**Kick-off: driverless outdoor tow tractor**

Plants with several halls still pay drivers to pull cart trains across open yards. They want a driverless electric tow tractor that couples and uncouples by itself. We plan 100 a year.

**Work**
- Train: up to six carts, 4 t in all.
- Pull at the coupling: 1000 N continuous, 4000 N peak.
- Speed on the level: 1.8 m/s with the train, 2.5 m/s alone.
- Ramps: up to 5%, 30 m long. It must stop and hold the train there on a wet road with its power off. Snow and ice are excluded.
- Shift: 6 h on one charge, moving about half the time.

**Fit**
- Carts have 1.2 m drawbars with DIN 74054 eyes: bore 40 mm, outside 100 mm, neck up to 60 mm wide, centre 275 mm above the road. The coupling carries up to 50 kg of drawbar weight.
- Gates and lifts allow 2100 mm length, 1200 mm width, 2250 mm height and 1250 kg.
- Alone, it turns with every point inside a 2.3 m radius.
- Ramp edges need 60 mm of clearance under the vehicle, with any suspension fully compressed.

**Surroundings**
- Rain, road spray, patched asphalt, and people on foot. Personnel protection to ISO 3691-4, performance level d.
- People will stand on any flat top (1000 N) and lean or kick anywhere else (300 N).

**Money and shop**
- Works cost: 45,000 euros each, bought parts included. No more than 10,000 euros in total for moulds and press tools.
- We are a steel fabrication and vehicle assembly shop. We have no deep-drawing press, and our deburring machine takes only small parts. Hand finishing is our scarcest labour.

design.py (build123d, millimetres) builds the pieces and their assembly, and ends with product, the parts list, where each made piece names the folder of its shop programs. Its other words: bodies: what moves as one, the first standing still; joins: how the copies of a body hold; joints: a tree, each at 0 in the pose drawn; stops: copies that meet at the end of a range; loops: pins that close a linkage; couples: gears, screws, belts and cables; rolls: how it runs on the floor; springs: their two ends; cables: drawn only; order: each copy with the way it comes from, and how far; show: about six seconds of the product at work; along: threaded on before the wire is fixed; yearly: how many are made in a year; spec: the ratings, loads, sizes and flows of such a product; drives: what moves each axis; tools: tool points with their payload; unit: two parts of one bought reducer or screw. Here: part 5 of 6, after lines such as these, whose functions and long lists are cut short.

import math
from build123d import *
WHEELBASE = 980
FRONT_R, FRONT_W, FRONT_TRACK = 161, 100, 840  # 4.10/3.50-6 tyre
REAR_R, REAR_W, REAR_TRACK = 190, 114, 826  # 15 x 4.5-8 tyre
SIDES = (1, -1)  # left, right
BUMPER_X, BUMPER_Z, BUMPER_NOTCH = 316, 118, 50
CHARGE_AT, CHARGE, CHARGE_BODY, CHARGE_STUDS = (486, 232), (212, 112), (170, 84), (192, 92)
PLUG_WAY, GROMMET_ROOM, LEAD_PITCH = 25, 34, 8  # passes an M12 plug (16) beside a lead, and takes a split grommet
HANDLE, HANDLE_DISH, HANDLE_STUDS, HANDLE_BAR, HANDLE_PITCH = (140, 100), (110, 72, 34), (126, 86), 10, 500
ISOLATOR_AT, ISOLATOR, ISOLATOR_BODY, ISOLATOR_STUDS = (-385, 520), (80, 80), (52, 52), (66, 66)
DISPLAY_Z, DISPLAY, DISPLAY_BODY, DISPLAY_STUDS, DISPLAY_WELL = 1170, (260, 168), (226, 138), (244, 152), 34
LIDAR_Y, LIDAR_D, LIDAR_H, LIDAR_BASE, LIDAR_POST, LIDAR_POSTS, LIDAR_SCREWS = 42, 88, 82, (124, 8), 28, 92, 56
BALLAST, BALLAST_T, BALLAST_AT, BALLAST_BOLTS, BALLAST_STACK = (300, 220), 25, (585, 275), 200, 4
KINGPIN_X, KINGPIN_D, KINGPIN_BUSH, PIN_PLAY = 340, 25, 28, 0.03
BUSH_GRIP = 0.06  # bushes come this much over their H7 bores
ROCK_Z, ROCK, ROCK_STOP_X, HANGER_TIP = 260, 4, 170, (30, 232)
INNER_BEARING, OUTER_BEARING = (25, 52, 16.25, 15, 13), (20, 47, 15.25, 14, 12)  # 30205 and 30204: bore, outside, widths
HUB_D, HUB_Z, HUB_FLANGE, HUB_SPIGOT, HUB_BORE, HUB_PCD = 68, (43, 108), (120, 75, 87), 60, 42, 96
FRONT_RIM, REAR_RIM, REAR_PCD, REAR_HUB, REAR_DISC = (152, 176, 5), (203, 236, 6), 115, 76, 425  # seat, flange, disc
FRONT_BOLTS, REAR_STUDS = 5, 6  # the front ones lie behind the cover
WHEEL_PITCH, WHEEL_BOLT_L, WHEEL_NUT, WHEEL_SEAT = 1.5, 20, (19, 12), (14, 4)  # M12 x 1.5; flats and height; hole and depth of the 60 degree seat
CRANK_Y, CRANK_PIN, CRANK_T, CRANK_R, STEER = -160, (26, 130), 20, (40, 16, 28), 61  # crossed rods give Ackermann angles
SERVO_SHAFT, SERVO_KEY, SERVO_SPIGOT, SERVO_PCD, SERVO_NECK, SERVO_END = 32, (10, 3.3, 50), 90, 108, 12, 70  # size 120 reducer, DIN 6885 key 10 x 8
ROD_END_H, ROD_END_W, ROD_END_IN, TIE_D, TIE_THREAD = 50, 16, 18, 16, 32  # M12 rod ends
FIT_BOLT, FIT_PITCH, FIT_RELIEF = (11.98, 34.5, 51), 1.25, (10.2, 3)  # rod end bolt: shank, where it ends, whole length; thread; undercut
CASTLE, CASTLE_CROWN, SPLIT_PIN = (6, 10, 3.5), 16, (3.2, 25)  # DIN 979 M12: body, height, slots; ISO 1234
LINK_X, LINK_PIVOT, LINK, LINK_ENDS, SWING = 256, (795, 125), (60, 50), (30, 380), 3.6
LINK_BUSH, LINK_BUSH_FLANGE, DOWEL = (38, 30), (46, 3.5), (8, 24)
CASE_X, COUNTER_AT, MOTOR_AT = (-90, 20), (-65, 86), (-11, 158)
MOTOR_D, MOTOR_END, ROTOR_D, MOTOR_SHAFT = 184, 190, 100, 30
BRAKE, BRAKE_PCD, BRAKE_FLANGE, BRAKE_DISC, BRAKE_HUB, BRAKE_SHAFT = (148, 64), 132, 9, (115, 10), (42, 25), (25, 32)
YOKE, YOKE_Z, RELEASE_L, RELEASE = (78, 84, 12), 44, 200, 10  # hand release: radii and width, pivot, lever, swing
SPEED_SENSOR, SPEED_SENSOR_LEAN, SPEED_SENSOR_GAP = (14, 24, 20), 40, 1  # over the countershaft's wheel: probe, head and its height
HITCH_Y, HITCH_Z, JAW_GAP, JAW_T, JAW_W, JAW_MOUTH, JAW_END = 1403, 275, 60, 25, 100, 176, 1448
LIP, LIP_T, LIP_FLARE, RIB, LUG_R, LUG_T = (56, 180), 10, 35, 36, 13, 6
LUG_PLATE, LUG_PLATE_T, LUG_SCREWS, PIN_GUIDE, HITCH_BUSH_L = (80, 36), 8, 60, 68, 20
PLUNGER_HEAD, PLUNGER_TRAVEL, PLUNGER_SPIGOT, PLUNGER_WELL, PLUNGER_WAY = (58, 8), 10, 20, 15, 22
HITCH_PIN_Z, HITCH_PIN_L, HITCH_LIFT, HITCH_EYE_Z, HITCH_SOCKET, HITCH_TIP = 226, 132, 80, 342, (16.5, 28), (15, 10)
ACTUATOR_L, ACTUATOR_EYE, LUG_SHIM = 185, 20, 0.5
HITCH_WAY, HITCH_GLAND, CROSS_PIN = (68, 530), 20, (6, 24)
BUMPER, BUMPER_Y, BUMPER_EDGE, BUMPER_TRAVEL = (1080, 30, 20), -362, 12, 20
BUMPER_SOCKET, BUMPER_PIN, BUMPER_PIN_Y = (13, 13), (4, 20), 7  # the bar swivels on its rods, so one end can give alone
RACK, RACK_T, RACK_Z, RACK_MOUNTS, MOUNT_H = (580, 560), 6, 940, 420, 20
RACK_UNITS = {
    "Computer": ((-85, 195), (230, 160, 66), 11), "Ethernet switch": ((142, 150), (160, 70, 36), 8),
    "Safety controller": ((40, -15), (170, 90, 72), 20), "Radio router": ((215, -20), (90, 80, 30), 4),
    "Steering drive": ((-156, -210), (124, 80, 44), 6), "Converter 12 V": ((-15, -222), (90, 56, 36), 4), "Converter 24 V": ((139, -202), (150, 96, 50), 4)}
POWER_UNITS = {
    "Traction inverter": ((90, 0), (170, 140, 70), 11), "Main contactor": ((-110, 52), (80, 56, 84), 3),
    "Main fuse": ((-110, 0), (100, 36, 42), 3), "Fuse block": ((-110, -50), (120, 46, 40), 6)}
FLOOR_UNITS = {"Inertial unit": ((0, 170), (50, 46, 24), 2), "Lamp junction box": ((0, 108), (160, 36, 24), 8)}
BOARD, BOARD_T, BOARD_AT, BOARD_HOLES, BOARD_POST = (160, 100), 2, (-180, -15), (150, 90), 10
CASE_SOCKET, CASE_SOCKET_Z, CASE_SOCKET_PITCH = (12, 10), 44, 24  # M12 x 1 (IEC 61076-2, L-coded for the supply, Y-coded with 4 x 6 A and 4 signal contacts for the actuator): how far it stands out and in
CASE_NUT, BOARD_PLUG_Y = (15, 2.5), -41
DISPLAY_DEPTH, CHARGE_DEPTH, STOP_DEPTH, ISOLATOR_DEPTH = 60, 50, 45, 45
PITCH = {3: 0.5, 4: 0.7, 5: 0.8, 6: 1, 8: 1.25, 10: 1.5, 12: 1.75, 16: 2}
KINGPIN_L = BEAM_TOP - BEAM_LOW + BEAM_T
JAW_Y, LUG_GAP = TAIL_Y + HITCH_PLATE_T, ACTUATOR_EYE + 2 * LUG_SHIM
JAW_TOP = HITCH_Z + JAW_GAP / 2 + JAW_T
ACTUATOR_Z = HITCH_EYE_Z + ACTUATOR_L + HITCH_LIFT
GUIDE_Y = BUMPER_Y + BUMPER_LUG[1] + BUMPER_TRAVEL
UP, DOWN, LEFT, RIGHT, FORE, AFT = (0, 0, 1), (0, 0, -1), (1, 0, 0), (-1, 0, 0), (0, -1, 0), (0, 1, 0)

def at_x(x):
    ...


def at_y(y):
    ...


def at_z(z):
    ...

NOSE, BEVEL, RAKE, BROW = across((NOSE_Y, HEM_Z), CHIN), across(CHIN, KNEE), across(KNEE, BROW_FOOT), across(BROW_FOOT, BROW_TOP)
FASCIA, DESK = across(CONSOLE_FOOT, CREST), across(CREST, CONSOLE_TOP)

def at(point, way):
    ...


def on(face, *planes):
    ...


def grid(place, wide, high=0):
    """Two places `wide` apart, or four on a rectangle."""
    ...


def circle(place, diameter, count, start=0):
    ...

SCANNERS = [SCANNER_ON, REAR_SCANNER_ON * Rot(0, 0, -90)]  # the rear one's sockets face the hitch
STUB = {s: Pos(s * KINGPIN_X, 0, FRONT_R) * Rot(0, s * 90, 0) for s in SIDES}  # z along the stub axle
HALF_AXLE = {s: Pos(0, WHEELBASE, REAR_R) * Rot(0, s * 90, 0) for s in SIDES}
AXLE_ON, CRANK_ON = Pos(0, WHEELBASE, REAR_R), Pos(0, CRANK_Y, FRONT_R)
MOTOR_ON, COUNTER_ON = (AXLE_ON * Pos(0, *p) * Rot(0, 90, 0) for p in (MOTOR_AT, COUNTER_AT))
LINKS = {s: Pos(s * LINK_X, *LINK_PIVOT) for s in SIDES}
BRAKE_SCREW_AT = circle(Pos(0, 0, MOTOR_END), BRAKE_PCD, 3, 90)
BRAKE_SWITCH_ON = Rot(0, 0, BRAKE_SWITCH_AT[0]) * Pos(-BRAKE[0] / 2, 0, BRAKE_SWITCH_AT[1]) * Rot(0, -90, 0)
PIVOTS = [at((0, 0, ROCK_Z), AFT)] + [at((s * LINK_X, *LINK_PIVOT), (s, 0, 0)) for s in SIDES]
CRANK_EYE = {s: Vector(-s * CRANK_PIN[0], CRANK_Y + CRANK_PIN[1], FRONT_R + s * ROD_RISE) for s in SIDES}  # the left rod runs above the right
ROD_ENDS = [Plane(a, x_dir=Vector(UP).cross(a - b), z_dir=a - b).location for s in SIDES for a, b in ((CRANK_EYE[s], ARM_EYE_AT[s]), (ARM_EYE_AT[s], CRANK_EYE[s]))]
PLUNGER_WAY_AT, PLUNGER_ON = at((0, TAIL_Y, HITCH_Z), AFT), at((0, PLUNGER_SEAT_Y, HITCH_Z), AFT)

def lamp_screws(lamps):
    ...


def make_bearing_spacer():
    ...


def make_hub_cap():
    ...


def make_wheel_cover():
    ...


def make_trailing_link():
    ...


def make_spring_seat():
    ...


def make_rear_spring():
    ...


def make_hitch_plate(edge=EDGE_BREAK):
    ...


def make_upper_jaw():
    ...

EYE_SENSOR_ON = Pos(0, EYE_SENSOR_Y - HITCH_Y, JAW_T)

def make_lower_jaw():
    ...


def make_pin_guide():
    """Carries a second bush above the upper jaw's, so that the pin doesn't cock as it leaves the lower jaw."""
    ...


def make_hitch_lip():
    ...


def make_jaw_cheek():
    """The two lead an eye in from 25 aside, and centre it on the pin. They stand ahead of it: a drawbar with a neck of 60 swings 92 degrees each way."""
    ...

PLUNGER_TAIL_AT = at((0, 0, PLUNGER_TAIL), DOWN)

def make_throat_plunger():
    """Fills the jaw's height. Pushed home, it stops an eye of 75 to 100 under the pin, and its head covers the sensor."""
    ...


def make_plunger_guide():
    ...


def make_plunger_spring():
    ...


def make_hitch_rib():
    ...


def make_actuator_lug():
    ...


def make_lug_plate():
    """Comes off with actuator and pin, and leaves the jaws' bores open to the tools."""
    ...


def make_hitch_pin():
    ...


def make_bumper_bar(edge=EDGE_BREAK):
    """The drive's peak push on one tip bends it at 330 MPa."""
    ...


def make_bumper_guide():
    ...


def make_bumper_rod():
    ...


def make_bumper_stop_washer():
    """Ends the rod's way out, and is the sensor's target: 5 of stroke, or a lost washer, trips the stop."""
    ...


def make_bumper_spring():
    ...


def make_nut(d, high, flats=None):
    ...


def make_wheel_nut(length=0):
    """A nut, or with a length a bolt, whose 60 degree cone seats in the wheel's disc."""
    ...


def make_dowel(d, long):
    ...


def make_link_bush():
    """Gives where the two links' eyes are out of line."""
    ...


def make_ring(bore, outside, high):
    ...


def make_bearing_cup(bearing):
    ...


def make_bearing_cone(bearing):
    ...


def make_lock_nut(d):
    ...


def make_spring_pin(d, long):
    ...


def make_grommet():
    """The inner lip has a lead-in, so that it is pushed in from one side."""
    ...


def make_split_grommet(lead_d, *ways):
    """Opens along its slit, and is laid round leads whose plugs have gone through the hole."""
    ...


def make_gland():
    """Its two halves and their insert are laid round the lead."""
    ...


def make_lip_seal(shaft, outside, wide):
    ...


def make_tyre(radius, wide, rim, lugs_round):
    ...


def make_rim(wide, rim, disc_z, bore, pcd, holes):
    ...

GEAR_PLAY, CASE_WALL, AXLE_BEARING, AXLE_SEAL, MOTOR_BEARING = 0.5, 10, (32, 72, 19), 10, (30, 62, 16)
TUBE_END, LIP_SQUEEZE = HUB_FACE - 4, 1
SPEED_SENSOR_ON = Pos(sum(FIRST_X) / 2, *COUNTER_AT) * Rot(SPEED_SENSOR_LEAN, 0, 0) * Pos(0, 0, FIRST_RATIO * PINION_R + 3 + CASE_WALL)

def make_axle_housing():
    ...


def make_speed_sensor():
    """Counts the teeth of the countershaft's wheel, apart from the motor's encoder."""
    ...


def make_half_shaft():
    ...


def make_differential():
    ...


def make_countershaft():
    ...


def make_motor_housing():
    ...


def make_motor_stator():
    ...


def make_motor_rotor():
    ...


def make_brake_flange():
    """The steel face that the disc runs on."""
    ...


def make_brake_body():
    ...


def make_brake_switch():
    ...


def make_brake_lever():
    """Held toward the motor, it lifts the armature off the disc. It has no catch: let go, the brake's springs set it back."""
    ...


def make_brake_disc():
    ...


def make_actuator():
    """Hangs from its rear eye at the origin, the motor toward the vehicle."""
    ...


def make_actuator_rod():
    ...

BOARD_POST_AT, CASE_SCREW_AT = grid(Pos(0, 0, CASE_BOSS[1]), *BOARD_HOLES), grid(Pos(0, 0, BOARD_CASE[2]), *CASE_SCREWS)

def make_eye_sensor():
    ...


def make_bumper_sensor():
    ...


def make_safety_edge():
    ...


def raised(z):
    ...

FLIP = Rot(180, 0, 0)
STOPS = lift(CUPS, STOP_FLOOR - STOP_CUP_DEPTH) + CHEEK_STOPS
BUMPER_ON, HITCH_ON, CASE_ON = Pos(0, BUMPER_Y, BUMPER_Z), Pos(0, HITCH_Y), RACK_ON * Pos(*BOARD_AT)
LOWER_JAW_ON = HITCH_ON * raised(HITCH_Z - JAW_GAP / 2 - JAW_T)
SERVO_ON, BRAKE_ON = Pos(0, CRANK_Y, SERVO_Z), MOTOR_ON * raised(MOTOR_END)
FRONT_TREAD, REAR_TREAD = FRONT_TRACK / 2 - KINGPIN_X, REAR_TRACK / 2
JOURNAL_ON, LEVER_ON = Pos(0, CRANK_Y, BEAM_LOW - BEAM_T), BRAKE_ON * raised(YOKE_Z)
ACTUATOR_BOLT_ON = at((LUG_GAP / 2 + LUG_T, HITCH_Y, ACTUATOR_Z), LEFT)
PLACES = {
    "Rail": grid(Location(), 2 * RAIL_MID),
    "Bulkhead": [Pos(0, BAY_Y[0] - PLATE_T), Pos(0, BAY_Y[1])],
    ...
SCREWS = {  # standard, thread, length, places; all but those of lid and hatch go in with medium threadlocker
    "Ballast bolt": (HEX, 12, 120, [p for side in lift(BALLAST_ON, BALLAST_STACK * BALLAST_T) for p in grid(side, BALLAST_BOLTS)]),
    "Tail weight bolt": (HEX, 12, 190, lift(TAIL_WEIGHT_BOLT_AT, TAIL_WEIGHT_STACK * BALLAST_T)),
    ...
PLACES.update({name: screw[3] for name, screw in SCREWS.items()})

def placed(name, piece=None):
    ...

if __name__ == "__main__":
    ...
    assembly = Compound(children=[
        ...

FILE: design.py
        *placed("Outer bearing cup", make_bearing_cup(OUTER_BEARING)),  # Outer bearing cup
        *placed("Outer bearing cone", make_bearing_cone(OUTER_BEARING)),  # Outer bearing cone
        *placed("Bearing spacer", make_bearing_spacer()),  # Bearing spacer
        *placed("Hub washer", make_ring(17, 30, 3)),  # Hub washer
        *placed("Hub nut", make_nut(16, 8)),  # Hub nut
        *placed("Hub lock nut", make_nut(16, 8)),  # Hub lock nut
        *placed("Hub cap", make_hub_cap()),  # Hub cap
        *placed("Front rim", make_rim(FRONT_W, FRONT_RIM, HUB_FLANGE[2] - FRONT_TREAD, HUB_SPIGOT, HUB_PCD, FRONT_BOLTS)),  # Front rim
        *placed("Front tyre", make_tyre(FRONT_R, FRONT_W, FRONT_RIM, 0)),  # Front tyre
        *placed("Wheel bolt", make_wheel_nut(WHEEL_BOLT_L)),  # Wheel bolt
        *placed("Wheel cover", make_wheel_cover()),  # Wheel cover
        *placed("Cover screw"),  # Cover screw

        *placed("Trailing link", make_trailing_link()),  # Trailing link
        *placed("Link bush", make_link_bush()),  # Link bush
        *placed("Link dowel", make_dowel(*DOWEL)),  # Link dowel
        *placed("Spring seat", make_spring_seat()),  # Spring seat
        *placed("Seat screw"),  # Seat screw
        *placed("Rear spring", make_rear_spring()),  # Rear spring
        AXLE_ON * make_axle_housing(),  # Axle housing-1
        AXLE_ON * SPEED_SENSOR_ON * make_speed_sensor(),  # Speed sensor-1
        *placed("Axle screw"),  # Axle screw
        *placed("Half shaft", make_half_shaft()),  # Half shaft
        *placed("Axle bearing", make_ring(*AXLE_BEARING)),  # Axle bearing
        *placed("Axle seal", make_lip_seal(AXLE_BEARING[0] - LIP_SQUEEZE, AXLE_BEARING[1], AXLE_SEAL)),  # Axle seal
        HALF_AXLE[1] * make_differential(),  # Differential-1
        COUNTER_ON * make_countershaft(),  # Countershaft-1
        MOTOR_ON * make_motor_housing(),  # Motor housing-1
        MOTOR_ON * make_motor_stator(),  # Motor stator-1
        MOTOR_ON * make_motor_rotor(),  # Motor rotor-1
        *placed("Motor bearing", make_ring(*MOTOR_BEARING)),  # Motor bearing
        MOTOR_ON * raised(CASE_X[1] + CASE_WALL) * FLIP * make_lip_seal(MOTOR_SHAFT - LIP_SQUEEZE, MOTOR_BEARING[1], CASE_WALL),  # Motor seal-1
        BRAKE_ON * make_brake_body(),  # Brake-1
        BRAKE_ON * make_brake_disc(),  # Brake disc-1
        BRAKE_ON * make_brake_flange(),  # Brake flange-1
        LEVER_ON * make_brake_lever(),  # Brake lever-1
        BRAKE_ON * BRAKE_SWITCH_ON * make_brake_switch(),  # Brake switch-1
        *placed("Brake screw"),  # Brake screw
        *placed("Rear rim", make_rim(REAR_W, REAR_RIM, REAR_DISC - REAR_TREAD, REAR_HUB, REAR_PCD, REAR_STUDS)),  # Rear rim
        *placed("Rear tyre", make_tyre(REAR_R, REAR_W, REAR_RIM, 20)),  # Rear tyre
        *placed("Wheel nut", make_wheel_nut()),  # Wheel nut

        Location() * make_hitch_plate(),  # Hitch plate-1
        *placed("Hitch bolt"),  # Hitch bolt
        LOWER_JAW_ON * make_lower_jaw(),  # Lower jaw-1
        HITCH_ON * raised(JAW_TOP - JAW_T) * make_upper_jaw(),  # Upper jaw-1
        *placed("Hitch lip", make_hitch_lip()),  # Hitch lip
        *placed("Jaw cheek", make_jaw_cheek()),  # Jaw cheek
        *placed("Hitch rib", make_hitch_rib()),  # Hitch rib
        *placed("Actuator lug", make_actuator_lug()),  # Actuator lug
        on(at_y(JAW_Y), at_x(0), at_z(ACTUATOR_Z)) * make_lug_plate(),  # Lug plate-1
        *placed("Lug screw"),  # Lug screw
        HITCH_ON * raised(JAW_TOP) * make_pin_guide(),  # Pin guide-1
        *placed("Hitch bush", make_ring(KINGPIN_D, KINGPIN_BUSH + BUSH_GRIP, HITCH_BUSH_L)),  # Hitch bush
        PLUNGER_ON * make_plunger_guide(),  # Plunger guide-1
        PLUNGER_ON * make_throat_plunger(),  # Throat plunger-1
        PLUNGER_ON * raised(-PLUNGER_WELL) * make_plunger_spring(),  # Plunger spring-1
        PLUNGER_ON * PLUNGER_TAIL_AT * make_ring(6.4, 18, 1.6),  # Plunger washer-1
        *placed("Plunger screw"),  # Plunger screw
        HITCH_ON * raised(HITCH_PIN_Z) * make_hitch_pin(),  # Hitch pin-1
        at((0, HITCH_Y + CROSS_PIN[1] / 2, HITCH_EYE_Z), FORE) * make_spring_pin(*CROSS_PIN),  # Cross pin-1
        HITCH_ON * raised(ACTUATOR_Z) * make_actuator(),  # Actuator-1
        HITCH_ON * raised(HITCH_EYE_Z) * make_actuator_rod(),  # Actuator rod-1
        *placed("Actuator shim", make_ring(6, 12, LUG_SHIM)),  # Actuator shim
        *placed("Actuator bolt"),  # Actuator bolt
        ACTUATOR_BOLT_ON * raised(-LUG_GAP - 2 * LUG_T) * FLIP * make_lock_nut(6),  # Actuator nut-1
        LOWER_JAW_ON * EYE_SENSOR_ON * make_eye_sensor(),  # Eye sensor-1
        LOWER_JAW_ON * EYE_SENSOR_ON * FLIP * raised(JAW_T) * make_nut(12, 6),  # Sensor nut-1
        *placed("Cable gland", make_gland()),  # Cable gland
        *placed("Grommet", make_grommet()),  # Grommet
        *placed("Lidar grommet", make_split_grommet(7, 0)),  # Lidar grommet
        *placed("Scanner grommet", make_split_grommet(5, -LEAD_PITCH / 2, LEAD_PITCH / 2)),  # Scanner grommet

        BUMPER_ON * make_bumper_bar(),  # Bumper bar-1
        BUMPER_ON * Pos(0, -BUMPER[1]) * make_safety_edge(),  # Safety edge-1
        *placed("Bumper guide", make_bumper_guide()),  # Bumper guide
        *placed("Bumper rod", make_bumper_rod()),  # Bumper rod
        *placed("Bumper spring", make_bumper_spring()),  # Bumper spring
        *placed("Bumper pin", make_spring_pin(*BUMPER_PIN)),  # Bumper pin
        *placed("Bumper stop washer", make_bumper_stop_washer()),  # Bumper stop washer
        *placed("Bumper stop screw"),  # Bumper stop screw
        *placed("Bumper sensor", make_bumper_sensor()),  # Bumper sensor
        *placed("Bumper sensor nut", make_nut(12, 6)),  # Bumper sensor nut
    ])


# ================================================================ the product
def copies(*names):
    """All copies of each piece named; a name with its number stands for that copy alone."""
    return [copy for name in names for copy in ([name] if name[-1].isdigit() else [f"{name}-{k + 1}" for k in range(len(PLACES.get(name, [0])))])]


def half(s, *names):
    """The copies on one side, of pieces that are listed left side first."""
    return [copy for name in names for both in [copies(name)] for copy in (both[:len(both) // 2] if s > 0 else both[len(both) // 2:])]


def xyz(vector):
    return [round(v, 4) + 0.0 for v in vector]


def made(material, finish, *names):
    return {name: {"folder": name.lower().replace(" ", "_"), "material": material, "finish": finish} for name in names}


def bought(what, finish, material, grams, *threads):
    return {"bought": what, "finish": finish, "material": material, "grams": grams, **({"threads": [t for run in threads for t in run]} if threads else {})}


def thread(male, d, places, length, pitch=None):
    """Threads that run from each place along its z."""
    return [{"male": male, "d": d, "pitch": pitch or PITCH[d], "from": xyz(p.position), "to": xyz((p * raised(length)).position)} for p in places]


def joined(how, *pairs):
    """Joins each copy of the first piece to the second, or copy by copy if there are as many."""
    return [[a, b, how] for first, second in pairs for a, b in zip(*(c * max(len(copies(first)), len(copies(second))) if len(c) == 1 else c for c in (copies(first), copies(second))))]


def put(way, travel, *names):
    return [{"put": [name] if name[0] == "@" else copies(name), "from": xyz(way), "travel": travel} for name in names]


def threaded(names, *moves):
    """A way in of several straight moves, given from the place outward."""
    return [{"put": names, "path": [xyz(move) for move in moves]}]


def together(way, travel, *names):
    return [{"put": copies(*names), "from": xyz(way), "travel": travel}]


def fit(*names, travel=None, only=slice(None), sign=1):
    """Each copy comes in along the z of its own place."""
    steps = []
    for name in names:
        ways = {}
        for copy, place in list(zip(copies(name), PLACES[name]))[only]:
            ways.setdefault(tuple(xyz(place.z_axis.direction * sign)), []).append(copy)
        steps += [{"put": some, "from": list(way), "travel": travel or (SCREWS[name][2] + 2 if name in SCREWS else 16)} for way, some in ways.items()]
    return steps


def group(name, first, *steps):
    return [{"group": name, "steps": [{"put": copies(*first)}, *[step for run in steps for step in run]]}]


def hinge(name, on, moves, point, axis, limit=None, **more):
    return {"name": name, "type": "hinge", "on": on, "moves": moves, "at": xyz(point), "axis": list(axis), **({"range": [-limit, limit]} if limit else {}), **more}


HAND = {1: "left", -1: "right"}
NO = {1: 1, -1: 2}
HERE = [Location()]
WHITE, DARK, BLACK, ZINC = "#f1f1ee paint", "#2c2f38 paint", "black paint", "zinc steel"
DC01, S235, S355, C45, CRMO = "steel DC01", "mild steel S235", "structural steel S355", "steel C45", "alloy steel 42CrMo4"
AL5052, AL6061, BRONZE, ABS = "aluminium 5052-H32", "aluminium 6061-T6", "phosphor bronze", "ABS"
AXLE = "transaxle with 20:1 differential gearbox and 48 V 4 kW AC motor with encoder bearing and thermistor"
GEARMOTOR = "servo gearmotor 48 V 750 W with encoder and 100:1 planetary reducer, size 120, IP65"
ACTUATOR = "linear actuator 24 V 750 N, stroke 80, 20 mm/s, self-locking, with two end switches and a hand drive, IP66"
SPRING_BRAKE = "spring-applied brake 32 N m, set to 27, 24 V 40 W, bore 25, 148 x 64, with steel flange, self-resetting hand release and armature switch, IP65"
TAPER = ("taper roller bearing 30205, 25 x 52 x 16.25", "taper roller bearing 30204, 20 x 47 x 15.25")
THRUST_BEARING, ROD_END = "thrust ball bearing 51105, 25 x 42 x 11", "female rod end M12, right-hand, bore 12, 19 kN"
FRONT_WHEEL, REAR_WHEEL = "wheel with solid tyre 4.10/3.50-6, 322 x 100, for 300 kg, five 60 degree seats on 96", "wheel with solid tyre 15 x 4.5-8, six 60 degree seats on 115"
STOP_BUTTON, LIDAR = "latching emergency stop switch 24 V with mushroom head and two NC contacts", "32-line lidar, 12 W over Ethernet (PoE), IP67"
SCANNER = "3D near-field safety lidar, 360 x 105 degrees, 20 m, with switched fields, two safety outputs and Ethernet on two M12 sockets, 24 V 10 W, IP67"
CASE, MAIN_SWITCH = "die-cast case 190 x 140 x 60 with lugs, gasket and seven 12.2 holes, IP67", "battery isolator switch 60 V 250 A, lockable, IP67"
SCREEN, PORT = "10 inch panel touch display in a drained sunshade well, 12 V 8 W, IP65", "charging inlet 58 V 120 A with flap and pilot contact"
BARREL = thread(True, 22, HERE, -14, 1)
WRAPPED_BUSH = bought("wrapped composite bush 25 x 28 x 20, bronze-backed", "bronze", "bronze", 21)
WASHER_M8 = bought("extra large washer ISO 7094 M8, 9 x 28 x 3", ZINC, "steel", 13)
RING_NUT = bought("ring nut M22 x 1", "black plastic", "PA6-GF30", 3, thread(False, 22, HERE, 5, 1))
LAMP_THREADS, LIDAR_THREADS = thread(False, 5, lamp_screws(HERE), 11.5), thread(False, 5, grid(Location(), LIDAR_SCREWS), 9)

SHELL = ["Nose", "Left flank", "Right flank", "Tail", "Tail top", "Cowl", "Deck", "Left tower side", "Right tower side", "Tower brow", "Tower roof", "Tower lintel", "Tower back"]
TRANSAXLE = ["Axle housing", "Half shaft", "Axle bearing", "Axle seal", "Differential", "Countershaft", "Motor housing", "Motor stator", "Motor rotor", "Motor bearing", "Motor seal"]

PIECES = {
    **made(S355, BLACK, "Rail", "Front plate", "Sensor lug", "Rear plate", "Bulkhead", "Battery floor", "Tower floor", "Deck post", "Rear shelf", "Axle hanger", "Link lug", "Axle keeper",
           "Beam top", "Beam web", "Beam bottom", "Pivot block", "Trailing link", "Hitch plate", "Lower jaw", "Upper jaw", "Hitch lip", "Jaw cheek", "Hitch rib", "Actuator lug",
           "Lug plate", "Pin guide"),
    **made(S235, BLACK, "Fender", "Ballast plate", "Tail weight", "Flank stay", "Post foot", "Tower post", "Tower tie", "Arch seat", "Visor", "Scanner shelf"),
    **made(DC01, WHITE, *SHELL, "Lid bearer", "Hatch", "Hatch rim", "Badge back"),
    **made(S235, WHITE, "Sill flange", "Flank rib", "Deck rim", "Deck ledge", "Ledge pad", "Nose shelf", "Badge frame"),
    **made(DC01, DARK, "Console", "Left cheek", "Right cheek", "Arch band", "Arch front", "Arch back", "Arch soffit", "Arch cover", "Arch cheek"),
    **made(S235, DARK, "Arch foot", "Visor pad"),
    **made(DC01, ZINC, "Cable tray"),
    **made(S355, ZINC, "Steering crank", "Crank hub", "Steering stop", "Crank spacer", "Spring seat", "Bumper bar", "Bumper stop washer"),
    **made(C45, ZINC, "Tie rod", "Front hub", "Throat plunger"),
    **made(CRMO, "blackened steel", "Pivot pin", "Rod end bolt", "Rod end washer"),
    **made(C45, "blackened steel", "Bearing spacer"),
    **made(C45, "chrome", "Crank journal"),
    **made(CRMO, ZINC, "Knuckle", "Steering arm", "Hitch pin"),
    **made(CRMO, "chrome", "Kingpin", "Bumper rod"),
    **made(BRONZE, "bronze", "Bumper guide", "Plunger guide", "Pivot bush"),
    **made(AL6061, "aluminium", "Electronics plate", "Power plate", "Hub cap", "Magnet carrier", "Thrust shield"),
    **made(AL6061, BLACK, "Lidar base"),
    **made(AL5052, BLACK, "Nameplate"),
    **made(AL5052, WHITE, "Deck lid"),
    **made("PA12", WHITE, "Wheel cover"),
    **made("PA12", "yellow paint", "Stop cup"),
    **made(ABS, "white plastic", "Sign"),
    **made("spring steel", ZINC, "Rear spring", "Bumper spring", "Plunger spring"),
    **made("FR4", "green plastic", "Vehicle board"),
    **{name: {"bought": f"{standard} M{d}x{length}"} for name, (standard, d, length, _) in SCREWS.items()},
    **{name: {"bought": standard} for name, standard in {
        "Lidar post nut": "CLINCH M5", "Arch cover nut": "CLINCH M5", "Console nut": "CLINCH M6", "Charging port nut": "ISO4032 M4", "Display nut": "ISO4032 M4", "Isolator nut": "ISO4032 M4", "Handle nut": "ISO4032 M4",
        "Jam nut": "ISO4035 M12", "Hub washer": "ISO7089 M16", "Hub nut": "ISO4035 M16x1.5", "Hub lock nut": "ISO4035 M16x1.5", "Stay nut": "ISO7040 M8", "Bumper sensor nut": "ISO4035 M12x1",
        "Link dowel": "ISO2338 8x24", "Sensor nut": "ISO4035 M12x1", "Actuator nut": "ISO7040 M6", "Pendant magnet": "MAGNET 30x5"}.items()},
    "Sensor magnet": bought("disc magnet 6 x 3, NdFeB N35H, magnetised diametrically", "nickel", "NdFeB", 0.64),  # its field lies across the kingpin and turns with it
    "Rod end nut": bought("thin castle nut DIN 979 M12 x 1.25, class 05", ZINC, "steel", 12, thread(False, 12, HERE, CASTLE[0], FIT_PITCH)),
    "Split pin": {**bought("opened split pin ISO1234 3.2 x 25, in 12 mm pin, zinc-plated steel", ZINC, "mild steel", 1.6), "set": True},  # goes in straight
    "Cross pin": bought("slotted spring pin ISO 8752 6 x 24", "blackened steel", "spring steel", 3.4),
    "Bumper pin": bought("slotted spring pin ISO 8752 4 x 20", "blackened steel", "spring steel", 1.2),
    "Wheel nut": bought("wheel nut M12 x 1.5, 60 degree cone, 19 across flats, class 10", ZINC, "steel", 22, thread(False, 12, [raised(WHEEL_NUT[1])], 0.5 - WHEEL_SEAT[1] - WHEEL_NUT[1], WHEEL_PITCH)),
    "Wheel bolt": bought("wheel bolt M12 x 1.5, 60 degree cone, 19 across flats, class 10.9", ZINC, "steel", 50, thread(True, 12, [raised(-WHEEL_BOLT_L)], WHEEL_BOLT_L - WHEEL_SEAT[1], WHEEL_PITCH)),
    "Grease nipple": bought("cone-head grease nipple M6 x 1, hexagon 7", ZINC, "steel", 3.1, thread(True, 6, HERE, -5.5)),
    "Rivet nut": bought("blind rivet nut M6, flat head, sheet 0.5-3, steel", ZINC, "steel", 4.3, thread(False, 6, [raised(-7.5)], -6.5)),
    "Hatch nut": bought("closed-end self-clinching nut M5", ZINC, "steel", 3, thread(False, 5, [raised(-1.4)], 8.9)),
    "Hatch seal": bought("self-adhesive EPDM foam strip 8 x 3", "black rubber", "foam", 10),
    "Lid seal": bought("self-adhesive EPDM foam strip 8 x 4.5", "black rubber", "foam", 17),
    "Lid handle": bought("recessed lifting handle 140 x 100 with gasket and four M4 studs", WHITE, "steel", 330, thread(True, 4, grid(Location(), *HANDLE_STUDS), -12)),
    "Console seal": bought("EPDM foam cord 12", "black rubber", "foam", 25),
    "Grommet": {**bought("push-in rubber grommet for a 16 mm hole, 16 x 12, 2 mm panel", "black rubber", "rubber", 1.1), "flexible": True},
    "Lidar grommet": {**bought("split rubber grommet for a 25 mm hole and one lead of 7, 2 mm panel", "black rubber", "rubber EPDM", 4), "flexible": True},
    "Scanner grommet": {**bought("split rubber grommet for a 25 mm hole and two leads of 5, 2 mm panel", "black rubber", "rubber EPDM", 4), "flexible": True},
    "Cable gland": bought("split cable gland M20 x 1.5 for leads with plugs, insert for 6 to 7, IP68", "black plastic", "PA6", 12, thread(True, HITCH_GLAND, HERE, -10, 1.5)),
    "Case socket": bought("circular connector M12, panel, rear mount, keyed, with a pigtail and Micro-Fit plug, IP67", "nickel", "brass", 18, thread(True, 12, HERE, CASE_SOCKET[0], 1)),
    "Case socket nut": bought("hex lock nut M12x1, 15 across flats, 2.5 high", "nickel", "brass", 1.9, thread(False, 12, HERE, CASE_NUT[1], 1)),
    "Plunger washer": bought("large washer ISO 7093 M6", ZINC, "steel", 3),
    "Ledge washer": bought("extra large washer ISO 7094 M6, 6.6 x 22 x 2", ZINC, "steel", 5.4), "Nose washer": WASHER_M8, "Stay washer": WASHER_M8,
    "Post washer": bought("thick washer DIN 7349 M12, 13 x 30 x 6", ZINC, "steel", 27),
    "Circlip": {**bought("shaft circlip DIN 471 25 x 1.2, groove 23.9 x 1.3", "blackened steel", "spring steel", 1.8), "flexible": True},
    "Board standoff": bought("hexagon standoff M3 x 10, male and female", "brass", "brass", 2, thread(True, 3, HERE, -6), thread(False, 3, [raised(BOARD_POST)], -7)),
    "Lidar post": bought("hexagon standoff M5 x 28, male and female", "blackened steel", "steel", 12, thread(True, 5, HERE, -8), thread(False, 5, [raised(LIDAR_POST)], -12)),
    "Rubber mount": bought("rubber buffer mount 20 x 20, M6 stud and thread", "black rubber", "rubber NR", 18, thread(True, 6, HERE, -18), thread(False, 6, [raised(MOUNT_H)], -8)),
    "Bump stop": bought("rubber buffer 30 x 30, M8 stud", "black rubber", "rubber NR", 42, thread(True, 8, HERE, -20)),
    "Shell ring nut": RING_NUT, "Console ring nut": RING_NUT,
    "Link bush": bought("flanged suspension bush 25 x 38 x 30, flange 46 x 3.5, polyurethane 90 Shore A, greased", "black rubber", "TPE", 25),
    "Kingpin bush": WRAPPED_BUSH, "Hitch bush": WRAPPED_BUSH,
    "Journal bush": bought("wrapped composite bush 40 x 44 x 20, bronze-backed", "bronze", "bronze", 44),
    "Kingpin felt": bought("oiled felt ring 34 x 47 x 5.6", "grey felt", "felt", 2),
    "Journal seal": bought("V-ring 40, type A, NBR", "black rubber", "rubber NBR", 4),
    "Kingpin cap": bought("bore end cap 28 x 4, NBR over a steel cup", "black rubber", "rubber NBR", 4),
    "Journal cap": bought("bore end cap 44 x 4, NBR over a steel cup", "black rubber", "rubber NBR", 9),
    "Kingpin shim": bought("pack of shim and support rings 25 x 35, 5 thick, steel, DIN 988", "steel", "steel", 18),  # this and the next are chosen to suit the weldment
    "Actuator shim": bought("shim ring 6 x 12 x 0.5, steel, DIN 988", "steel", "steel", 0.3),
    "Thrust shaft washer": bought(THRUST_BEARING, "steel", "steel", 22),
    "Thrust ball cage": bought(THRUST_BEARING, "steel", "steel", 15),
    "Thrust housing washer": bought(THRUST_BEARING, "steel", "steel", 23),
    "Inner bearing cup": bought(TAPER[0], "steel", "steel", 50), "Inner bearing cone": bought(TAPER[0], "steel", "steel", 100),
    "Outer bearing cup": bought(TAPER[1], "steel", "steel", 42), "Outer bearing cone": bought(TAPER[1], "steel", "steel", 80),
    "Hub seal": bought("rotary shaft seal 35 x 52 x 7, type A, nbr", "black rubber", "rubber NBR", 18),
    "Rod end": bought(ROD_END, ZINC, "steel", 81, thread(False, 12, [raised(-ROD_END_H)], 22)),
    "Rod end ball": bought(ROD_END, "steel", "steel", 26),
    "Front rim": bought(FRONT_WHEEL, BLACK, "steel", 2300), "Front tyre": bought(FRONT_WHEEL, "black rubber", "rubber", 6500),
    "Rear rim": bought(REAR_WHEEL, BLACK, "steel", 3800), "Rear tyre": bought(REAR_WHEEL, "black rubber", "rubber", 9500),
    "Axle housing": bought(AXLE, BLACK, "ductile iron", 24000, thread(False, SPEED_SENSOR[0], [SPEED_SENSOR_ON], -CASE_WALL, 1.5)),
    "Speed sensor": bought("safety gear-tooth speed sensor M14 x 1.5, 24 V, two separate Hall channels, PL d, IP69K", "stainless steel", "stainless steel", 60, thread(True, SPEED_SENSOR[0], HERE, -CASE_WALL, 1.5)),
    "Half shaft": bought(AXLE, "blackened steel", "steel", 5200, thread(True, 12, circle(raised(REAR_DISC), REAR_PCD, REAR_STUDS, 36), 24, WHEEL_PITCH)),
    "Axle bearing": bought(AXLE, "steel", "steel", 340), "Axle seal": bought(AXLE, "black rubber", "rubber NBR", 40),
    "Differential": bought(AXLE, "steel", "steel", 6000), "Countershaft": bought(AXLE, "steel", "steel", 3200),
    "Motor housing": bought(AXLE, "aluminium", "aluminium A380", 5000, thread(False, 6, BRAKE_SCREW_AT, -18)),
    "Motor stator": bought(AXLE, "copper", "steel", 10000), "Motor rotor": bought(AXLE, "steel", "steel", 6400),
    "Motor bearing": bought(AXLE, "steel", "steel", 200), "Motor seal": bought(AXLE, "black rubber", "rubber NBR", 30),
    "Brake": bought(SPRING_BRAKE, "blackened steel", "steel", 4300), "Brake disc": bought(SPRING_BRAKE, "steel", "steel", 415),
    "Brake flange": bought(SPRING_BRAKE, "steel", "steel", 1050), "Brake lever": bought(SPRING_BRAKE, ZINC, "steel", 260), "Brake switch": bought(SPRING_BRAKE, "black plastic", "PA6-GF30", 15),
    "Steering gearmotor": bought(GEARMOTOR, BLACK, "steel", 9800, thread(False, 8, circle(Location(), SERVO_PCD, 4, 45), 18)),
    "Steering shaft": bought(GEARMOTOR, "steel", "steel", 850, thread(False, 12, [raised(-SERVO_END)], 28)),
    "Angle sensor": bought("safety angle sensor 24 V, absolute magnetic, two separate 4-20 mA channels and CAN, PL d, IP67", "black plastic", "PA6-GF30", 70),
    "Actuator": bought(ACTUATOR, "aluminium", "aluminium", 800), "Actuator rod": bought(ACTUATOR, "stainless steel", "stainless steel", 150),
    "Eye sensor": bought("inductive sensor M12 x 1, 24 V, flush, range 4", "nickel", "brass", 25, thread(True, 12, [raised(-1)], -34, 1)),
    "Bumper sensor": bought("inductive safety sensor M12 x 1, 24 V, range 4, two outputs, PL d, IP67", "stainless steel", "stainless steel", 35, thread(True, 12, [raised(1)], 38, 1)),
    "Safety edge": bought("rubber safety contact edge 20 x 12, two channels, switches at 25 N, lead with M5 plug", "black rubber", "rubber EPDM", 280),
    "Battery": bought("LiFePO4 battery pack 51.2 V 280 Ah with BMS protection, 400 A fuse, charge plug behind its own 120 A fuse and relay, key input, thermistors and heater, IP67", "dark grey paint", "steel", 140000),
    "Computer": bought("fanless vehicle computer 24 V 60 W, with terminated CAN ports, IP65", "dark grey paint", "aluminium", 2600),
    "Radio router": bought("5G and Wi-Fi router 12 V 8 W for an outside aerial, IP65", "black plastic", "ABS", 300),
    "Aerial": bought("self-adhesive low-profile aerial for 5G, Wi-Fi and GNSS, IP67", "#2c2f38 plastic", "ABS", 70),
    "Board case": bought(CASE, "aluminium", "aluminium A380", 720, thread(False, 3, BOARD_POST_AT, -6.6), thread(False, 4, CASE_SCREW_AT, -8.8)),
    "Board case lid": bought(CASE, "aluminium", "aluminium A380", 280),
    "Ethernet switch": bought("Ethernet switch 12 V 20 W with seven ports, one with PoE, M12 plugs, IP65", "blue paint", "aluminium", 380),
    "Safety controller": bought("safety controller 24 V 6 W, two channels, PL d, with speed, angle and tilt monitor, brake output and Ethernet, IP65", "yellow plastic", "PC", 800),
    "Steering drive": bought("servo drive 48 V 20 A, 50 A peak, CAN, safe torque off, IP65", BLACK, "aluminium", 600),
    "Converter 24 V": bought("isolated DC-DC converter 48 V to 24 V, 400 W, IP65", "aluminium", "aluminium", 1100),
    "Converter 12 V": bought("isolated DC-DC converter 48 V to 12 V, 100 W, IP65", "aluminium", "aluminium", 380),
    "Fuse block": bought("sealed fuse block 58 V, five ways, with return bar, IP67", "black plastic", "PA6-GF30", 250),
    "Traction inverter": bought("AC traction inverter 48 V 275 A with key input and precharge, safe torque off, CAN, IP65", "black plastic", "aluminium", 1900),
    "Main contactor": bought("sealed contactor 48 V 250 A with mirror contact, coil 24 V", "black plastic", "PA6-GF30", 620),
    "Main fuse": bought("sealed fuse holder 80 V with a 200 A and a 60 A fuse, IP67", "black plastic", "PA6-GF30", 180),
    "Isolator": bought(MAIN_SWITCH, "black plastic", "PA6-GF30", 330, thread(True, 4, grid(Location(), *ISOLATOR_STUDS), -10)), "Isolator knob": bought(MAIN_SWITCH, "red plastic", "PA6-GF30", 25),
    "Lamp junction box": bought("junction box 24 V with one inlet and seven M12 outlets, IP67", "black plastic", "PA6-GF30", 190),
    "Inertial unit": bought("inertial measurement unit 24 V 1 W, CAN, with a two-channel safety inclinometer, PL d, IP67", "orange paint", "aluminium", 80),
    "Lidar": bought(LIDAR, "aluminium", "aluminium", 650, LIDAR_THREADS), "Lidar window": bought(LIDAR, "#1c1f26 plastic", "PC", 100),
    "Scanner": bought(SCANNER, "#25282e paint", "aluminium", 420, LIDAR_THREADS), "Scanner window": bought(SCANNER, "#0b0d14 plastic", "PC", 80),
    "Display": bought(SCREEN, "black plastic", "ABS", 900, thread(True, 4, grid(Location(), *DISPLAY_STUDS), -10)), "Display glass": bought(SCREEN, "#4a5663 plastic", "glass", 150),
    "Charging port": bought(PORT, "black plastic", "PA6-GF30", 650, thread(True, 4, grid(Location(), *CHARGE_STUDS), -10)), "Charging port flap": bought(PORT, "#2c2f38 plastic", "PA6-GF30", 40),
    "Stop button": bought(STOP_BUTTON, "yellow plastic", "PA6", 45, BARREL), "Stop button head": bought(STOP_BUTTON, "red plastic", "PA6", 15),
    "Selector switch": bought("selector switch 22 mm, 24 V", "#8d9096 plastic", "PA6", 40, BARREL),
    "Push button": bought("push button 22 mm, 24 V", "#8d9096 plastic", "PA6", 32, BARREL),
    "Service socket": bought("panel socket 22 mm with cap, IP67", "black plastic", "PA6", 25, BARREL),
    "Sonar": bought("ultrasonic sensor 22 mm, 24 V 1 W, CAN", "black plastic", "PBT-GF30", 30, BARREL),
    "Sounder": bought("panel buzzer 22 mm, 24 V 2 W, 95 dB, IP67", "#8d9096 plastic", "PA6", 30, BARREL),
    "Rear camera": bought("wide-angle panel camera 22 mm, 2 W over its coaxial lead, IP67", "#8d9096 paint", "aluminium", 40, BARREL),
    "Head lamp": bought("LED head lamp 24 V 10 W, IP67", "#e6e8ea plastic", "PC", 240, LAMP_THREADS),
    "Tail lamp": bought("red LED tail lamp with clear lens 24 V 3 W, IP67", "#cfcfcb plastic", "PC", 120, LAMP_THREADS),
    "Signal strip": bought("LED signal strip 24 V 3 W, IP67", "#a9adb3 plastic", "PC", 55),
    "Flush pull": bought("flush pull 80 x 18", "black plastic", "ABS", 9),
    "Pendant": bought("hand pendant 24 V with two thumb sticks", "black plastic", "ABS", 260),
}

JOINS = [
    *joined("weld", *[("Rail", plate) for plate in ("Front plate", "Rear plate", "Bulkhead-1", "Bulkhead-2", "Battery floor", "Tower floor", "Rear shelf", "Axle hanger-1", "Axle hanger-2")],
            ("Bulkhead", "Battery floor"), ("Bulkhead-1", "Tower floor"), ("Axle hanger", "Tower floor"), ("Rear shelf", "Rear plate"), ("Link lug", "Bulkhead-2"), ("Deck post", "Tower floor"), ("Sensor lug", "Front plate"),
            *[(f"Fender-{k + 1}", f"Rail-{k % 2 + 1}") for k in range(4)],
            ("Tower post", "Post foot"), ("Tower post", "Tower tie-1"), ("Tower post", "Tower tie-2"), ("Tower post", "Arch seat"),
            *[(f"{side} flank", panel) for side in ("Left", "Right") for panel in ("Nose", "Tail", "Deck", "Cowl")],
            *[(piece, f"{HAND[s].title()} flank") for s in SIDES for piece in half(s, "Sill flange", "Flank rib")], *[(rib, f"Sill flange-{NO[s]}") for s in SIDES for rib in half(s, "Flank rib")],
            *[(f"{side} tower side", panel) for side in ("Left", "Right") for panel in ("Cowl", "Tower back", "Tower brow", "Tower roof", "Tower lintel")],
            ("Nose", "Cowl"), ("Tail", "Tail top"), ("Tail top", "Deck"), ("Deck", "Cowl"), ("Deck", "Tower back"), ("Tower roof", "Tower back"), ("Tower roof", "Tower brow"),
            ("Tower brow", "Tower lintel"), ("Deck rim", "Deck"), ("Deck ledge", "Deck rim"), ("Lid bearer", "Deck ledge"), ("Ledge pad", "Deck ledge"), ("Nose shelf", "Nose"), ("Badge frame", "Nose"), ("Badge back", "Badge frame"),
            ("Console", "Left cheek"), ("Console", "Right cheek"),
            *[(wall, strip) for wall in ("Arch front", "Arch back") for strip in ("Arch band", "Arch cheek", "Arch soffit")],
            ("Arch cheek", "Arch soffit"), ("Arch foot", "Arch band"), ("Arch foot", "Arch cheek"), ("Beam web", "Beam top"), ("Beam web", "Beam bottom"),
            ("Pivot block", "Beam top"), ("Crank hub", "Steering crank"), ("Steering stop", "Steering crank"), ("Visor pad", "Arch soffit"), ("Hatch rim", "Hatch"),
            *[(piece, "Hitch plate") for piece in ("Lower jaw", "Upper jaw", "Hitch rib")], ("Actuator lug", "Lug plate"), ("Pin guide", "Upper jaw"),
            ("Jaw cheek", "Lower jaw"), ("Jaw cheek", "Upper jaw"), ("Hitch rib", "Upper jaw"), ("Hitch lip-1", "Upper jaw"), ("Hitch lip-2", "Lower jaw")),
    *joined("press", ("Hatch nut", "Tower back"), ("Lidar post nut", "Arch band"), ("Arch cover nut", "Arch soffit"),  # clinched: the sheet flows into their shanks
            *[(nut, f"{HAND[s].title()} cheek") for s in SIDES for nut in half(s, "Console nut")]),

    *joined("press", ("Pivot bush", "Pivot block"), *[(f"Link bush-{k + 1}", f"Trailing link-{k % 2 + 1}") for k in range(4)],
            *[(dowel, f"Trailing link-{NO[s]}") for s in SIDES for dowel in half(s, "Link dowel")],
            *zip(copies("Hitch bush"), ("Lower jaw", "Upper jaw", "Pin guide")), ("Plunger guide", "Hitch plate"), *[(piece, "Beam bottom") for piece in ("Journal bush", "Journal cap", "Kingpin cap")],
            *[(f"Kingpin bush-{k + 1}", "Beam top" if k < 2 else "Beam bottom") for k in range(4)],
            *[(piece, "Front hub") for piece in ("Inner bearing cup", "Outer bearing cup", "Hub seal", "Hub cap")],
            ("Journal seal", "Crank journal"), ("Bumper guide", "Front plate"), ("Cross pin", "Hitch pin"), ("Bumper pin", "Bumper bar"),
            ("Pivot pin-1", "Axle hanger-2"), ("Pivot pin-2", "Rail-1"), ("Pivot pin-3", "Rail-2")),
    *joined("press", *[(f"Rivet nut-{k + 1}", f"Tower post-{1 + (p.position.X < 0)}") for k, p in enumerate(PLACES["Rivet nut"])]),  # set by folding their necks behind the wall
    *joined("glue", ("Nameplate", "Badge back"), ("Sign", "Console"), ("Stop cup", "Deck"), *[(pull, "Deck") for pull in copies("Flush pull")[:-1]],
            ("Hatch seal", "Hatch"), ("Lid seal", "Deck ledge"), ("Aerial", "Arch band"), ("Console seal", "Tower lintel"), ("Flush pull-5", "Hatch"),
            ("Signal strip", "Arch band"), ("Magnet carrier", "Kingpin"), ("Sensor magnet", "Magnet carrier"), ("Safety edge", "Bumper bar"), ("Display glass", "Display"), ("Pendant magnet", "Pendant")),
    *joined("snap", ("Circlip", "Pivot pin"), ("Grommet", "Nose"), ("Lidar grommet", "Arch band"), ("Scanner grommet-1", "Arch soffit"), ("Scanner grommet-2", "Tail top")),
    *joined("magnet", ("Pendant magnet", "Deck")),
]

ROD_PIN = ("Rod end ball", "Rod end washer", "Rod end bolt", "Rod end nut", "Split pin")

BODIES = {
    "frame": copies("Rail"),
    "front axle": copies("Beam top", "Beam web", "Beam bottom", "Pivot block", "Grease nipple", "Pivot bush", "Kingpin bush", "Journal bush", "Kingpin shim", "Thrust housing washer",
                         "Kingpin felt", "Kingpin cap", "Journal cap", "Angle sensor", "Angle sensor screw", "Steering gearmotor", "Gearmotor screw"),
    "crank": copies("Steering shaft", "Steering crank", "Crank hub", "Steering stop", "Crank spacer", "Crank journal", "Journal seal", "Crank screw", *[f"{name}-{k}" for name in ROD_PIN for k in (1, 3)]),
    **{f"{HAND[s]} thrust cage": half(s, "Thrust ball cage") for s in SIDES},
    **{f"{HAND[s]} tie rod": half(s, "Tie rod", "Rod end", "Jam nut") for s in SIDES},
    **{f"{HAND[s]} knuckle": half(s, "Knuckle", "Kingpin", "Magnet carrier", "Sensor magnet", "Kingpin set screw", "Thrust shaft washer", "Thrust shield", "Steering arm", "Arm screw",
                                  "Inner bearing cone", "Outer bearing cone", "Bearing spacer", "Hub washer", "Hub nut", "Hub lock nut")
       + [f"{name}-{2 * NO[s]}" for name in ROD_PIN] for s in SIDES},
    **{f"{HAND[s]} front wheel": half(s, "Front hub", "Hub seal", "Inner bearing cup", "Outer bearing cup", "Hub cap", "Front rim", "Front tyre", "Wheel bolt", "Wheel cover", "Cover screw") for s in SIDES},
    "rear axle": copies("Axle housing", "Axle bearing", "Axle seal", "Motor housing", "Motor stator", "Motor bearing", "Motor seal", "Brake", "Brake flange", "Brake screw",
                        "Brake switch", "Speed sensor", "Trailing link", "Link bush", "Link dowel", "Axle screw") + half(1, "Spring seat", "Seat screw"),
    **{f"{HAND[s]} rear wheel": half(s, "Half shaft", "Rear rim", "Rear tyre", "Wheel nut") for s in SIDES},
    "differential": copies("Differential"), "countershaft": copies("Countershaft"), "rotor": copies("Motor rotor", "Brake disc"),
    "hitch pin": copies("Hitch pin", "Cross pin", "Actuator rod"),
    "brake lever": copies("Brake lever"),
    "plunger": copies("Throat plunger", "Plunger washer", "Plunger screw"),
    "bumper": copies("Bumper bar", "Safety edge", "Bumper rod", "Bumper pin", "Bumper stop washer", "Bumper stop screw"),
}

JOINTS = [
    hinge("axle rock", "frame", "front axle", PIVOTS[0].position, AFT, ROCK, holds_by="load"),
    hinge("steering", "front axle", "crank", CRANK_ON.position, UP, STEER),
    *[hinge(f"{HAND[s]} tie rod", "crank", f"{HAND[s]} tie rod", CRANK_EYE[s], UP) for s in SIDES],  # ball joints that swing in one plane
    *[hinge(f"{HAND[s]} kingpin", "front axle", f"{HAND[s]} knuckle", STUB[s].position, UP) for s in SIDES],
    *[hinge(f"{HAND[s]} thrust cage", "front axle", f"{HAND[s]} thrust cage", STUB[s].position, UP) for s in SIDES],  # follows the kingpin at half its angle
    *[hinge(f"{HAND[s]} front wheel", f"{HAND[s]} knuckle", f"{HAND[s]} front wheel", (s * FRONT_TRACK / 2, 0, FRONT_R), LEFT) for s in SIDES],
    hinge("rear suspension", "frame", "rear axle", LINKS[1].position, LEFT, SWING, holds_by="load"),
    *[hinge(f"{HAND[s]} rear wheel", "rear axle", f"{HAND[s]} rear wheel", (s * REAR_TREAD, WHEELBASE, REAR_R), LEFT) for s in SIDES],
    *[hinge(name, "rear axle", name, place.position, LEFT) for name, place in (("differential", AXLE_ON), ("countershaft", COUNTER_ON), ("rotor", MOTOR_ON))],
    {"name": "hitch", "type": "slide", "on": "frame", "moves": "hitch pin", "at": [0, HITCH_Y, JAW_TOP], "axis": list(UP), "range": [0, HITCH_LIFT]},
    {"name": "plunger", "type": "slide", "on": "frame", "moves": "plunger", "at": xyz(PLUNGER_ON.position), "axis": list(FORE), "range": [0, PLUNGER_TRAVEL]},
    hinge("brake release", "rear axle", "brake lever", LEVER_ON.position, FORE, range=[0, RELEASE], holds_by="hand"),  # the brake's own springs set it back
    {"name": "bumper", "type": "slide", "on": "frame", "moves": "bumper", "at": [0, GUIDE_Y, BUMPER_Z], "axis": list(AFT), "range": [0, BUMPER_TRAVEL]},  # each rod can also go in alone
]


def front_corner(s):
    """One side of the front axle: knuckle and kingpin, then the hub on its bearings."""
    k, out, inward = NO[s], (s, 0, 0), (-s, 0, 0)
    one = lambda *names: [f"{name}-{k}" for name in names]
    return [*put(out, 60, *one("Kingpin shim")), *put(UP, 10, *one("Kingpin felt")), *put(out, 60, *one("Knuckle")),
            *group(f"{HAND[s]} thrust bearing", one("Thrust shaft washer", "Thrust ball cage", "Thrust housing washer"), put(UP, 12, *one("Thrust shield"))), *put(out, 60, f"@{HAND[s]} thrust bearing"),
            *put(DOWN, KINGPIN_L + 8, *one("Kingpin")), *put(inward, 18, *one("Kingpin set screw")), *put(FORE, 80, *one("Steering arm")),
            *[step for screw in half(s, "Arm screw") for step in threaded([screw], (-52 * s, 0, 0), (0, 200 if screw[-1] in "13" else -200, 0))],
            *group(f"{HAND[s]} hub", one("Front hub"), together(inward, 30, *one("Inner bearing cup", "Inner bearing cone")), put(inward, 12, *one("Hub seal")),
                   put(out, 50, *one("Bearing spacer")), together(out, 30, *one("Outer bearing cup", "Outer bearing cone"))),
            *put(out, 90, f"@{HAND[s]} hub"), *put(out, 30, *one("Hub washer", "Hub nut", "Hub lock nut", "Hub cap"))]


def tie_rod(s):
    ends = [2 * NO[s] - 1, 2 * NO[s]]
    return [*group(f"{HAND[s]} tie rod", [f"Tie rod-{NO[s]}"], *[run for k in ends for way in [ROD_ENDS[k - 1].z_axis.direction]
                                                                for run in (put(way, 30, f"Jam nut-{k}"), together(way, 24, f"Rod end-{k}", f"Rod end ball-{k}"))]),
            *put((0, 0, s), 34, f"Rod end washer-{ends[0]}", f"@{HAND[s]} tie rod")]


def wheels(axle, travel):
    return [step for s in SIDES for step in together((s, 0, 0), travel, *half(s, f"{axle} rim", f"{axle} tyre"))]


def stop_buttons(*numbers):
    return [step for k in numbers for step in together(STOPS[k - 1].z_axis.direction, 90, f"Stop button-{k}", f"Stop button head-{k}")]


def scanner(k, bracket):
    return group(f"scanner {k}", [bracket], together(SCANNERS[k - 1].z_axis.direction, 10, f"Scanner-{k}", f"Scanner window-{k}"), fit("Scanner screw", only=slice(2 * k - 2, 2 * k)))


ORDER = [
    {"put": ["Battery floor-1"]},
    *put(UP, 20, "Bulkhead"), *put(LEFT, 20, "Rail-1"), *put(RIGHT, 20, "Rail-2"), *put(FORE, 20, "Front plate"), *put(AFT, 20, "Rear plate"),
    *group("pivot bracket", ["Tower floor"], put(DOWN, 20, "Axle hanger")), *put(UP, 220, "@pivot bracket"),  # welded, and reamed in line, before it goes into the frame
    *put(UP, 160, "Rear shelf"), *put(UP, 20, "Deck post"), *put(DOWN, 70, "Link lug"), *put(AFT, 10, "Sensor lug"),
    *together(LEFT, 20, "Fender-1", "Fender-3"), *together(RIGHT, 20, "Fender-2", "Fender-4"),
    *[step for k in range(BALLAST_STACK) for step in fit("Ballast plate", only=slice(2 * k, 2 * k + 2))], *fit("Ballast bolt", "Cable tray", "Tray screw"),
    *group("tail weight", ["Tail weight-1"], put(DOWN, 30, *copies("Tail weight")[1:])), *put(DOWN, 200, "@tail weight"), *fit("Tail weight bolt"),
    *fit("Bump stop", travel=22), *fit("Spring seat", "Seat screw", only=slice(2, 4)),
    *group("rear axle", TRANSAXLE, *[group(f"{HAND[s]} link", [f"Trailing link-{NO[s]}"], fit("Link bush", travel=30, only=slice(NO[s] - 1, 4, 2)), together(UP, 14, *half(s, "Link dowel")),
                                           fit("Spring seat", "Seat screw", only=slice(NO[s] - 1, NO[s]))) + put(DOWN, 60, f"@{HAND[s]} link") for s in SIDES],
           fit("Axle screw"), fit("Rear spring", travel=24), put(SPEED_SENSOR_ON.z_axis.direction, 16, "Speed sensor")),
    *put(DOWN, 400, "@rear axle"), *fit("Pivot pin", travel=110, only=slice(1, 3)), *fit("Circlip", only=slice(1, 3)), *fit("Axle keeper", "Keeper bolt"),
    *threaded(copies("Brake flange", "Brake disc", "Brake", "Brake lever", "Brake switch"), (BRAKE_SHAFT[1] + 2, 0, 0), (0, 0, 200)), *fit("Brake screw", travel=135),  # as it is changed in service, the screws through the rail
    *group("front axle", ["Beam top"], put(DOWN, 20, "Beam web", "Beam bottom"), put(UP, 20, "Pivot block"), fit("Pivot bush", travel=26), put(RIGHT, 8, "Grease nipple"),
           fit("Kingpin bush", travel=28), put(DOWN, 28, "Journal bush"), *[front_corner(s) for s in SIDES], put(UP, 10, "Magnet carrier", "Sensor magnet", "Angle sensor"), fit("Angle sensor screw"),
           group("linkage", ["Steering crank"], put(UP, 22, "Crank hub", "Steering stop"), fit("Rod end bolt", travel=55, only=slice(0, 4, 2)), *[tie_rod(s) for s in SIDES], fit("Rod end nut", "Split pin", travel=26, only=slice(0, 4, 2))),
           put(FORE, 220, "@linkage"), *[put(ROD_ENDS[k - 1].z_axis.direction, 50, f"Rod end washer-{k}") for k in (2, 4)], fit("Rod end bolt", travel=55, only=slice(1, 4, 2)),
           fit("Rod end nut", "Split pin", travel=26, only=slice(1, 4, 2)),
           put(UP, 30, "Crank spacer"), together(UP, 100, "Steering gearmotor", "Steering shaft"), fit("Gearmotor screw"),
           put(FORE, 60, "Journal seal"), put(DOWN, 66, "Crank journal"), fit("Crank screw"), put(DOWN, 8, "Journal cap", "Kingpin cap")),
    *put(DOWN, 420, "@front axle"), *fit("Pivot pin", travel=110, only=slice(1)), *fit("Circlip", only=slice(1)),
    *fit("Bumper guide", travel=70), *fit("Bumper spring", travel=40),
    *group("bumper", ["Bumper bar"], put(AFT, 14, "Bumper rod"), fit("Bumper pin", travel=22), put(FORE, 10, "Safety edge")), *put(FORE, 100, "@bumper"), *fit("Bumper stop washer", "Bumper stop screw"),
    *fit("Bumper sensor", "Bumper sensor nut", travel=40),
    *put(UP, 320, "Power plate"), *fit("Power plate screw"), *together(UP, 300, *POWER_UNITS, *FLOOR_UNITS), *fit("Power unit screw"),
    *group("skeleton", ["Tower post-1"], put(RIGHT, 20, "Tower tie", "Tower post-2"), put(DOWN, 20, "Post foot"), put(UP, 20, "Arch seat")), *put(UP, 60, "@skeleton"), *fit("Post washer", "Post bolt"),
    *fit("Rivet nut", "Rubber mount", travel=20),
    *group("shell", ["Deck"], put(DOWN, 20, "Deck rim", "Deck ledge", "Ledge pad"), put(UP, 20, "Lid bearer"), put(AFT, 70, "Tail top"), put(DOWN, 20, "Tail"), put(FORE, 20, "Cowl"),
           *[group(f"{HAND[s]} flank", [f"{HAND[s].title()} flank"], put((-s, 0, 0), 80, *half(s, "Sill flange", "Flank rib"))) + put((s, 0, 0), 80, f"@{HAND[s]} flank") for s in SIDES],
           put(FORE, 20, "Nose"), put(AFT, 20, "Badge frame", "Badge back", "Nose shelf"), put(UP, 40, "Left tower side", "Right tower side"),
           group("tower back", ["Tower back"], fit("Hatch nut")), put(AFT, 20, "@tower back"), put(FORE, 20, "Tower lintel"), put(UP, 60, "Tower brow", "Tower roof"),
           fit("Grommet"), put(FORE, 12, "Nameplate"), fit("Stop cup", "Sonar", travel=40), put(AFT, 40, "Sounder", "Rear camera"), stop_buttons(1, 2), fit("Shell ring nut", travel=45),
           together(AFT, 50, "Isolator", "Isolator knob"), fit("Isolator nut"),
           fit("Flush pull", only=slice(4)), together(RIGHT, 60, "Charging port", "Charging port flap"), fit("Charging port nut", "Tail lamp", "Tail lamp screw")),
    *put(UP, 1300, "@shell"),  # then pushed forward until its tail lies on the rear plate: every other fixing floats
    *fit("Ledge washer", "Ledge screw", "Nose washer", "Nose screw"), *put(DOWN, 80, "Flank stay"), *fit("Stay washer", travel=6), *fit("Stay screw", "Stay bolt", "Stay nut"),
    *wheels("Front", 120), *fit("Wheel bolt", travel=22), *fit("Wheel cover", "Cover screw"), *wheels("Rear", 130), *fit("Wheel nut", travel=22),
    *put(UP, 520, "Battery"), *fit("Battery bolt"),
    *group("hitch", ["Hitch plate"], put(AFT, 20, "Lower jaw", "Jaw cheek", "Upper jaw", "Hitch rib", "Hitch lip"), put(UP, 10, "Pin guide"),
           put(DOWN, 26, "Hitch bush-1"), put(UP, 52, "Hitch bush-2", "Hitch bush-3"), fit("Cable gland"), put(DOWN, 46, "Eye sensor", "Sensor nut"),
           put(AFT, 200, "Plunger guide", "Plunger spring", "Throat plunger"), put(FORE, 10, "Plunger washer"), fit("Plunger screw"),
           group("pin drive", ["Lug plate"], put(AFT, 20, "Actuator lug"), together(DOWN, 40, "Actuator", "Actuator rod"), put(AFT, 22, "Actuator shim"), fit("Actuator bolt"),
                 put(RIGHT, 16, "Actuator nut"), put(DOWN, 40, "Hitch pin"), put(AFT, 26, "Cross pin")), put(UP, 140, "@pin drive"), fit("Lug screw")),
    *put(AFT, 40, "@hitch"), *fit("Hitch bolt"), *fit("Scanner grommet", only=slice(1, 2)), *scanner(2, "Scanner shelf"), *put(AFT, 20, "@scanner 2"), *fit("Scanner bolt"),
    *group("console", ["Console"], *[group(f"{HAND[s]} cheek", [f"{HAND[s].title()} cheek"], together(RAKE.z_dir, 10, *half(s, "Console nut"))) + put((s, 0, 0), 50, f"@{HAND[s]} cheek") for s in SIDES],
           fit("Head lamp", "Head lamp screw"), put(FASCIA.z_dir, 10, "Sign"),
           together(DESK.z_dir, DISPLAY_DEPTH + 5, "Display", "Display glass"), fit("Display nut"), fit("Selector switch", "Push button", "Service socket", travel=45), stop_buttons(3, 4), fit("Console ring nut", travel=45)),
    *put(RAKE.z_dir, 10, "Console seal"), *put(RAKE.z_dir, 100, "@console"),
    *fit("Console screw", travel=450),  # straight in through the hatch
    *group("arch", ["Arch band"], fit("Lidar post nut"), put(DOWN, 40, "Arch soffit"), fit("Arch cover nut"), put(UP, 10, "Visor pad"), fit("Arch foot", sign=-1), put(RIGHT, 20, "Arch cheek-1"), put(LEFT, 20, "Arch cheek-2"),
           put(FORE, 20, "Arch front"), put(AFT, 20, "Arch back"), fit("Scanner grommet", only=slice(1)), fit("Lidar grommet", "Signal strip", "Lidar post"), put(UP, 12, "Aerial"),
           group("lidar", ["Lidar base"], together(UP, 10, "Lidar", "Lidar window"), fit("Lidar screw")), put(UP, 20, "@lidar"), fit("Lidar base screw"),
           scanner(1, "Visor"), put(DOWN, 20, "@scanner 1"), fit("Visor screw")),
    *put(UP, 200, "@arch"),
    *fit("Arch screw", travel=400),  # straight in through the hatch
    *fit("Arch cover", "Arch cover screw"),  # once the leads are in
    *group("rack", ["Electronics plate"], together(AFT, 20, *RACK_UNITS, "Board case"), fit("Case socket", sign=-1), fit("Case socket nut", "Rack unit screw"), fit("Board standoff", travel=60), put(AFT, 60, "Vehicle board"),
           fit("Board screw"), put(AFT, 20, "Board case lid"), fit("Case screw")),
    *put(AFT, 200, "@rack"), *fit("Mount screw", travel=140),
    *put(UP, 20, "Lid seal"), *group("lid", ["Deck lid"], fit("Lid handle", travel=40), fit("Handle nut")), *put(UP, 50, "@lid"), *fit("Lid screw"),
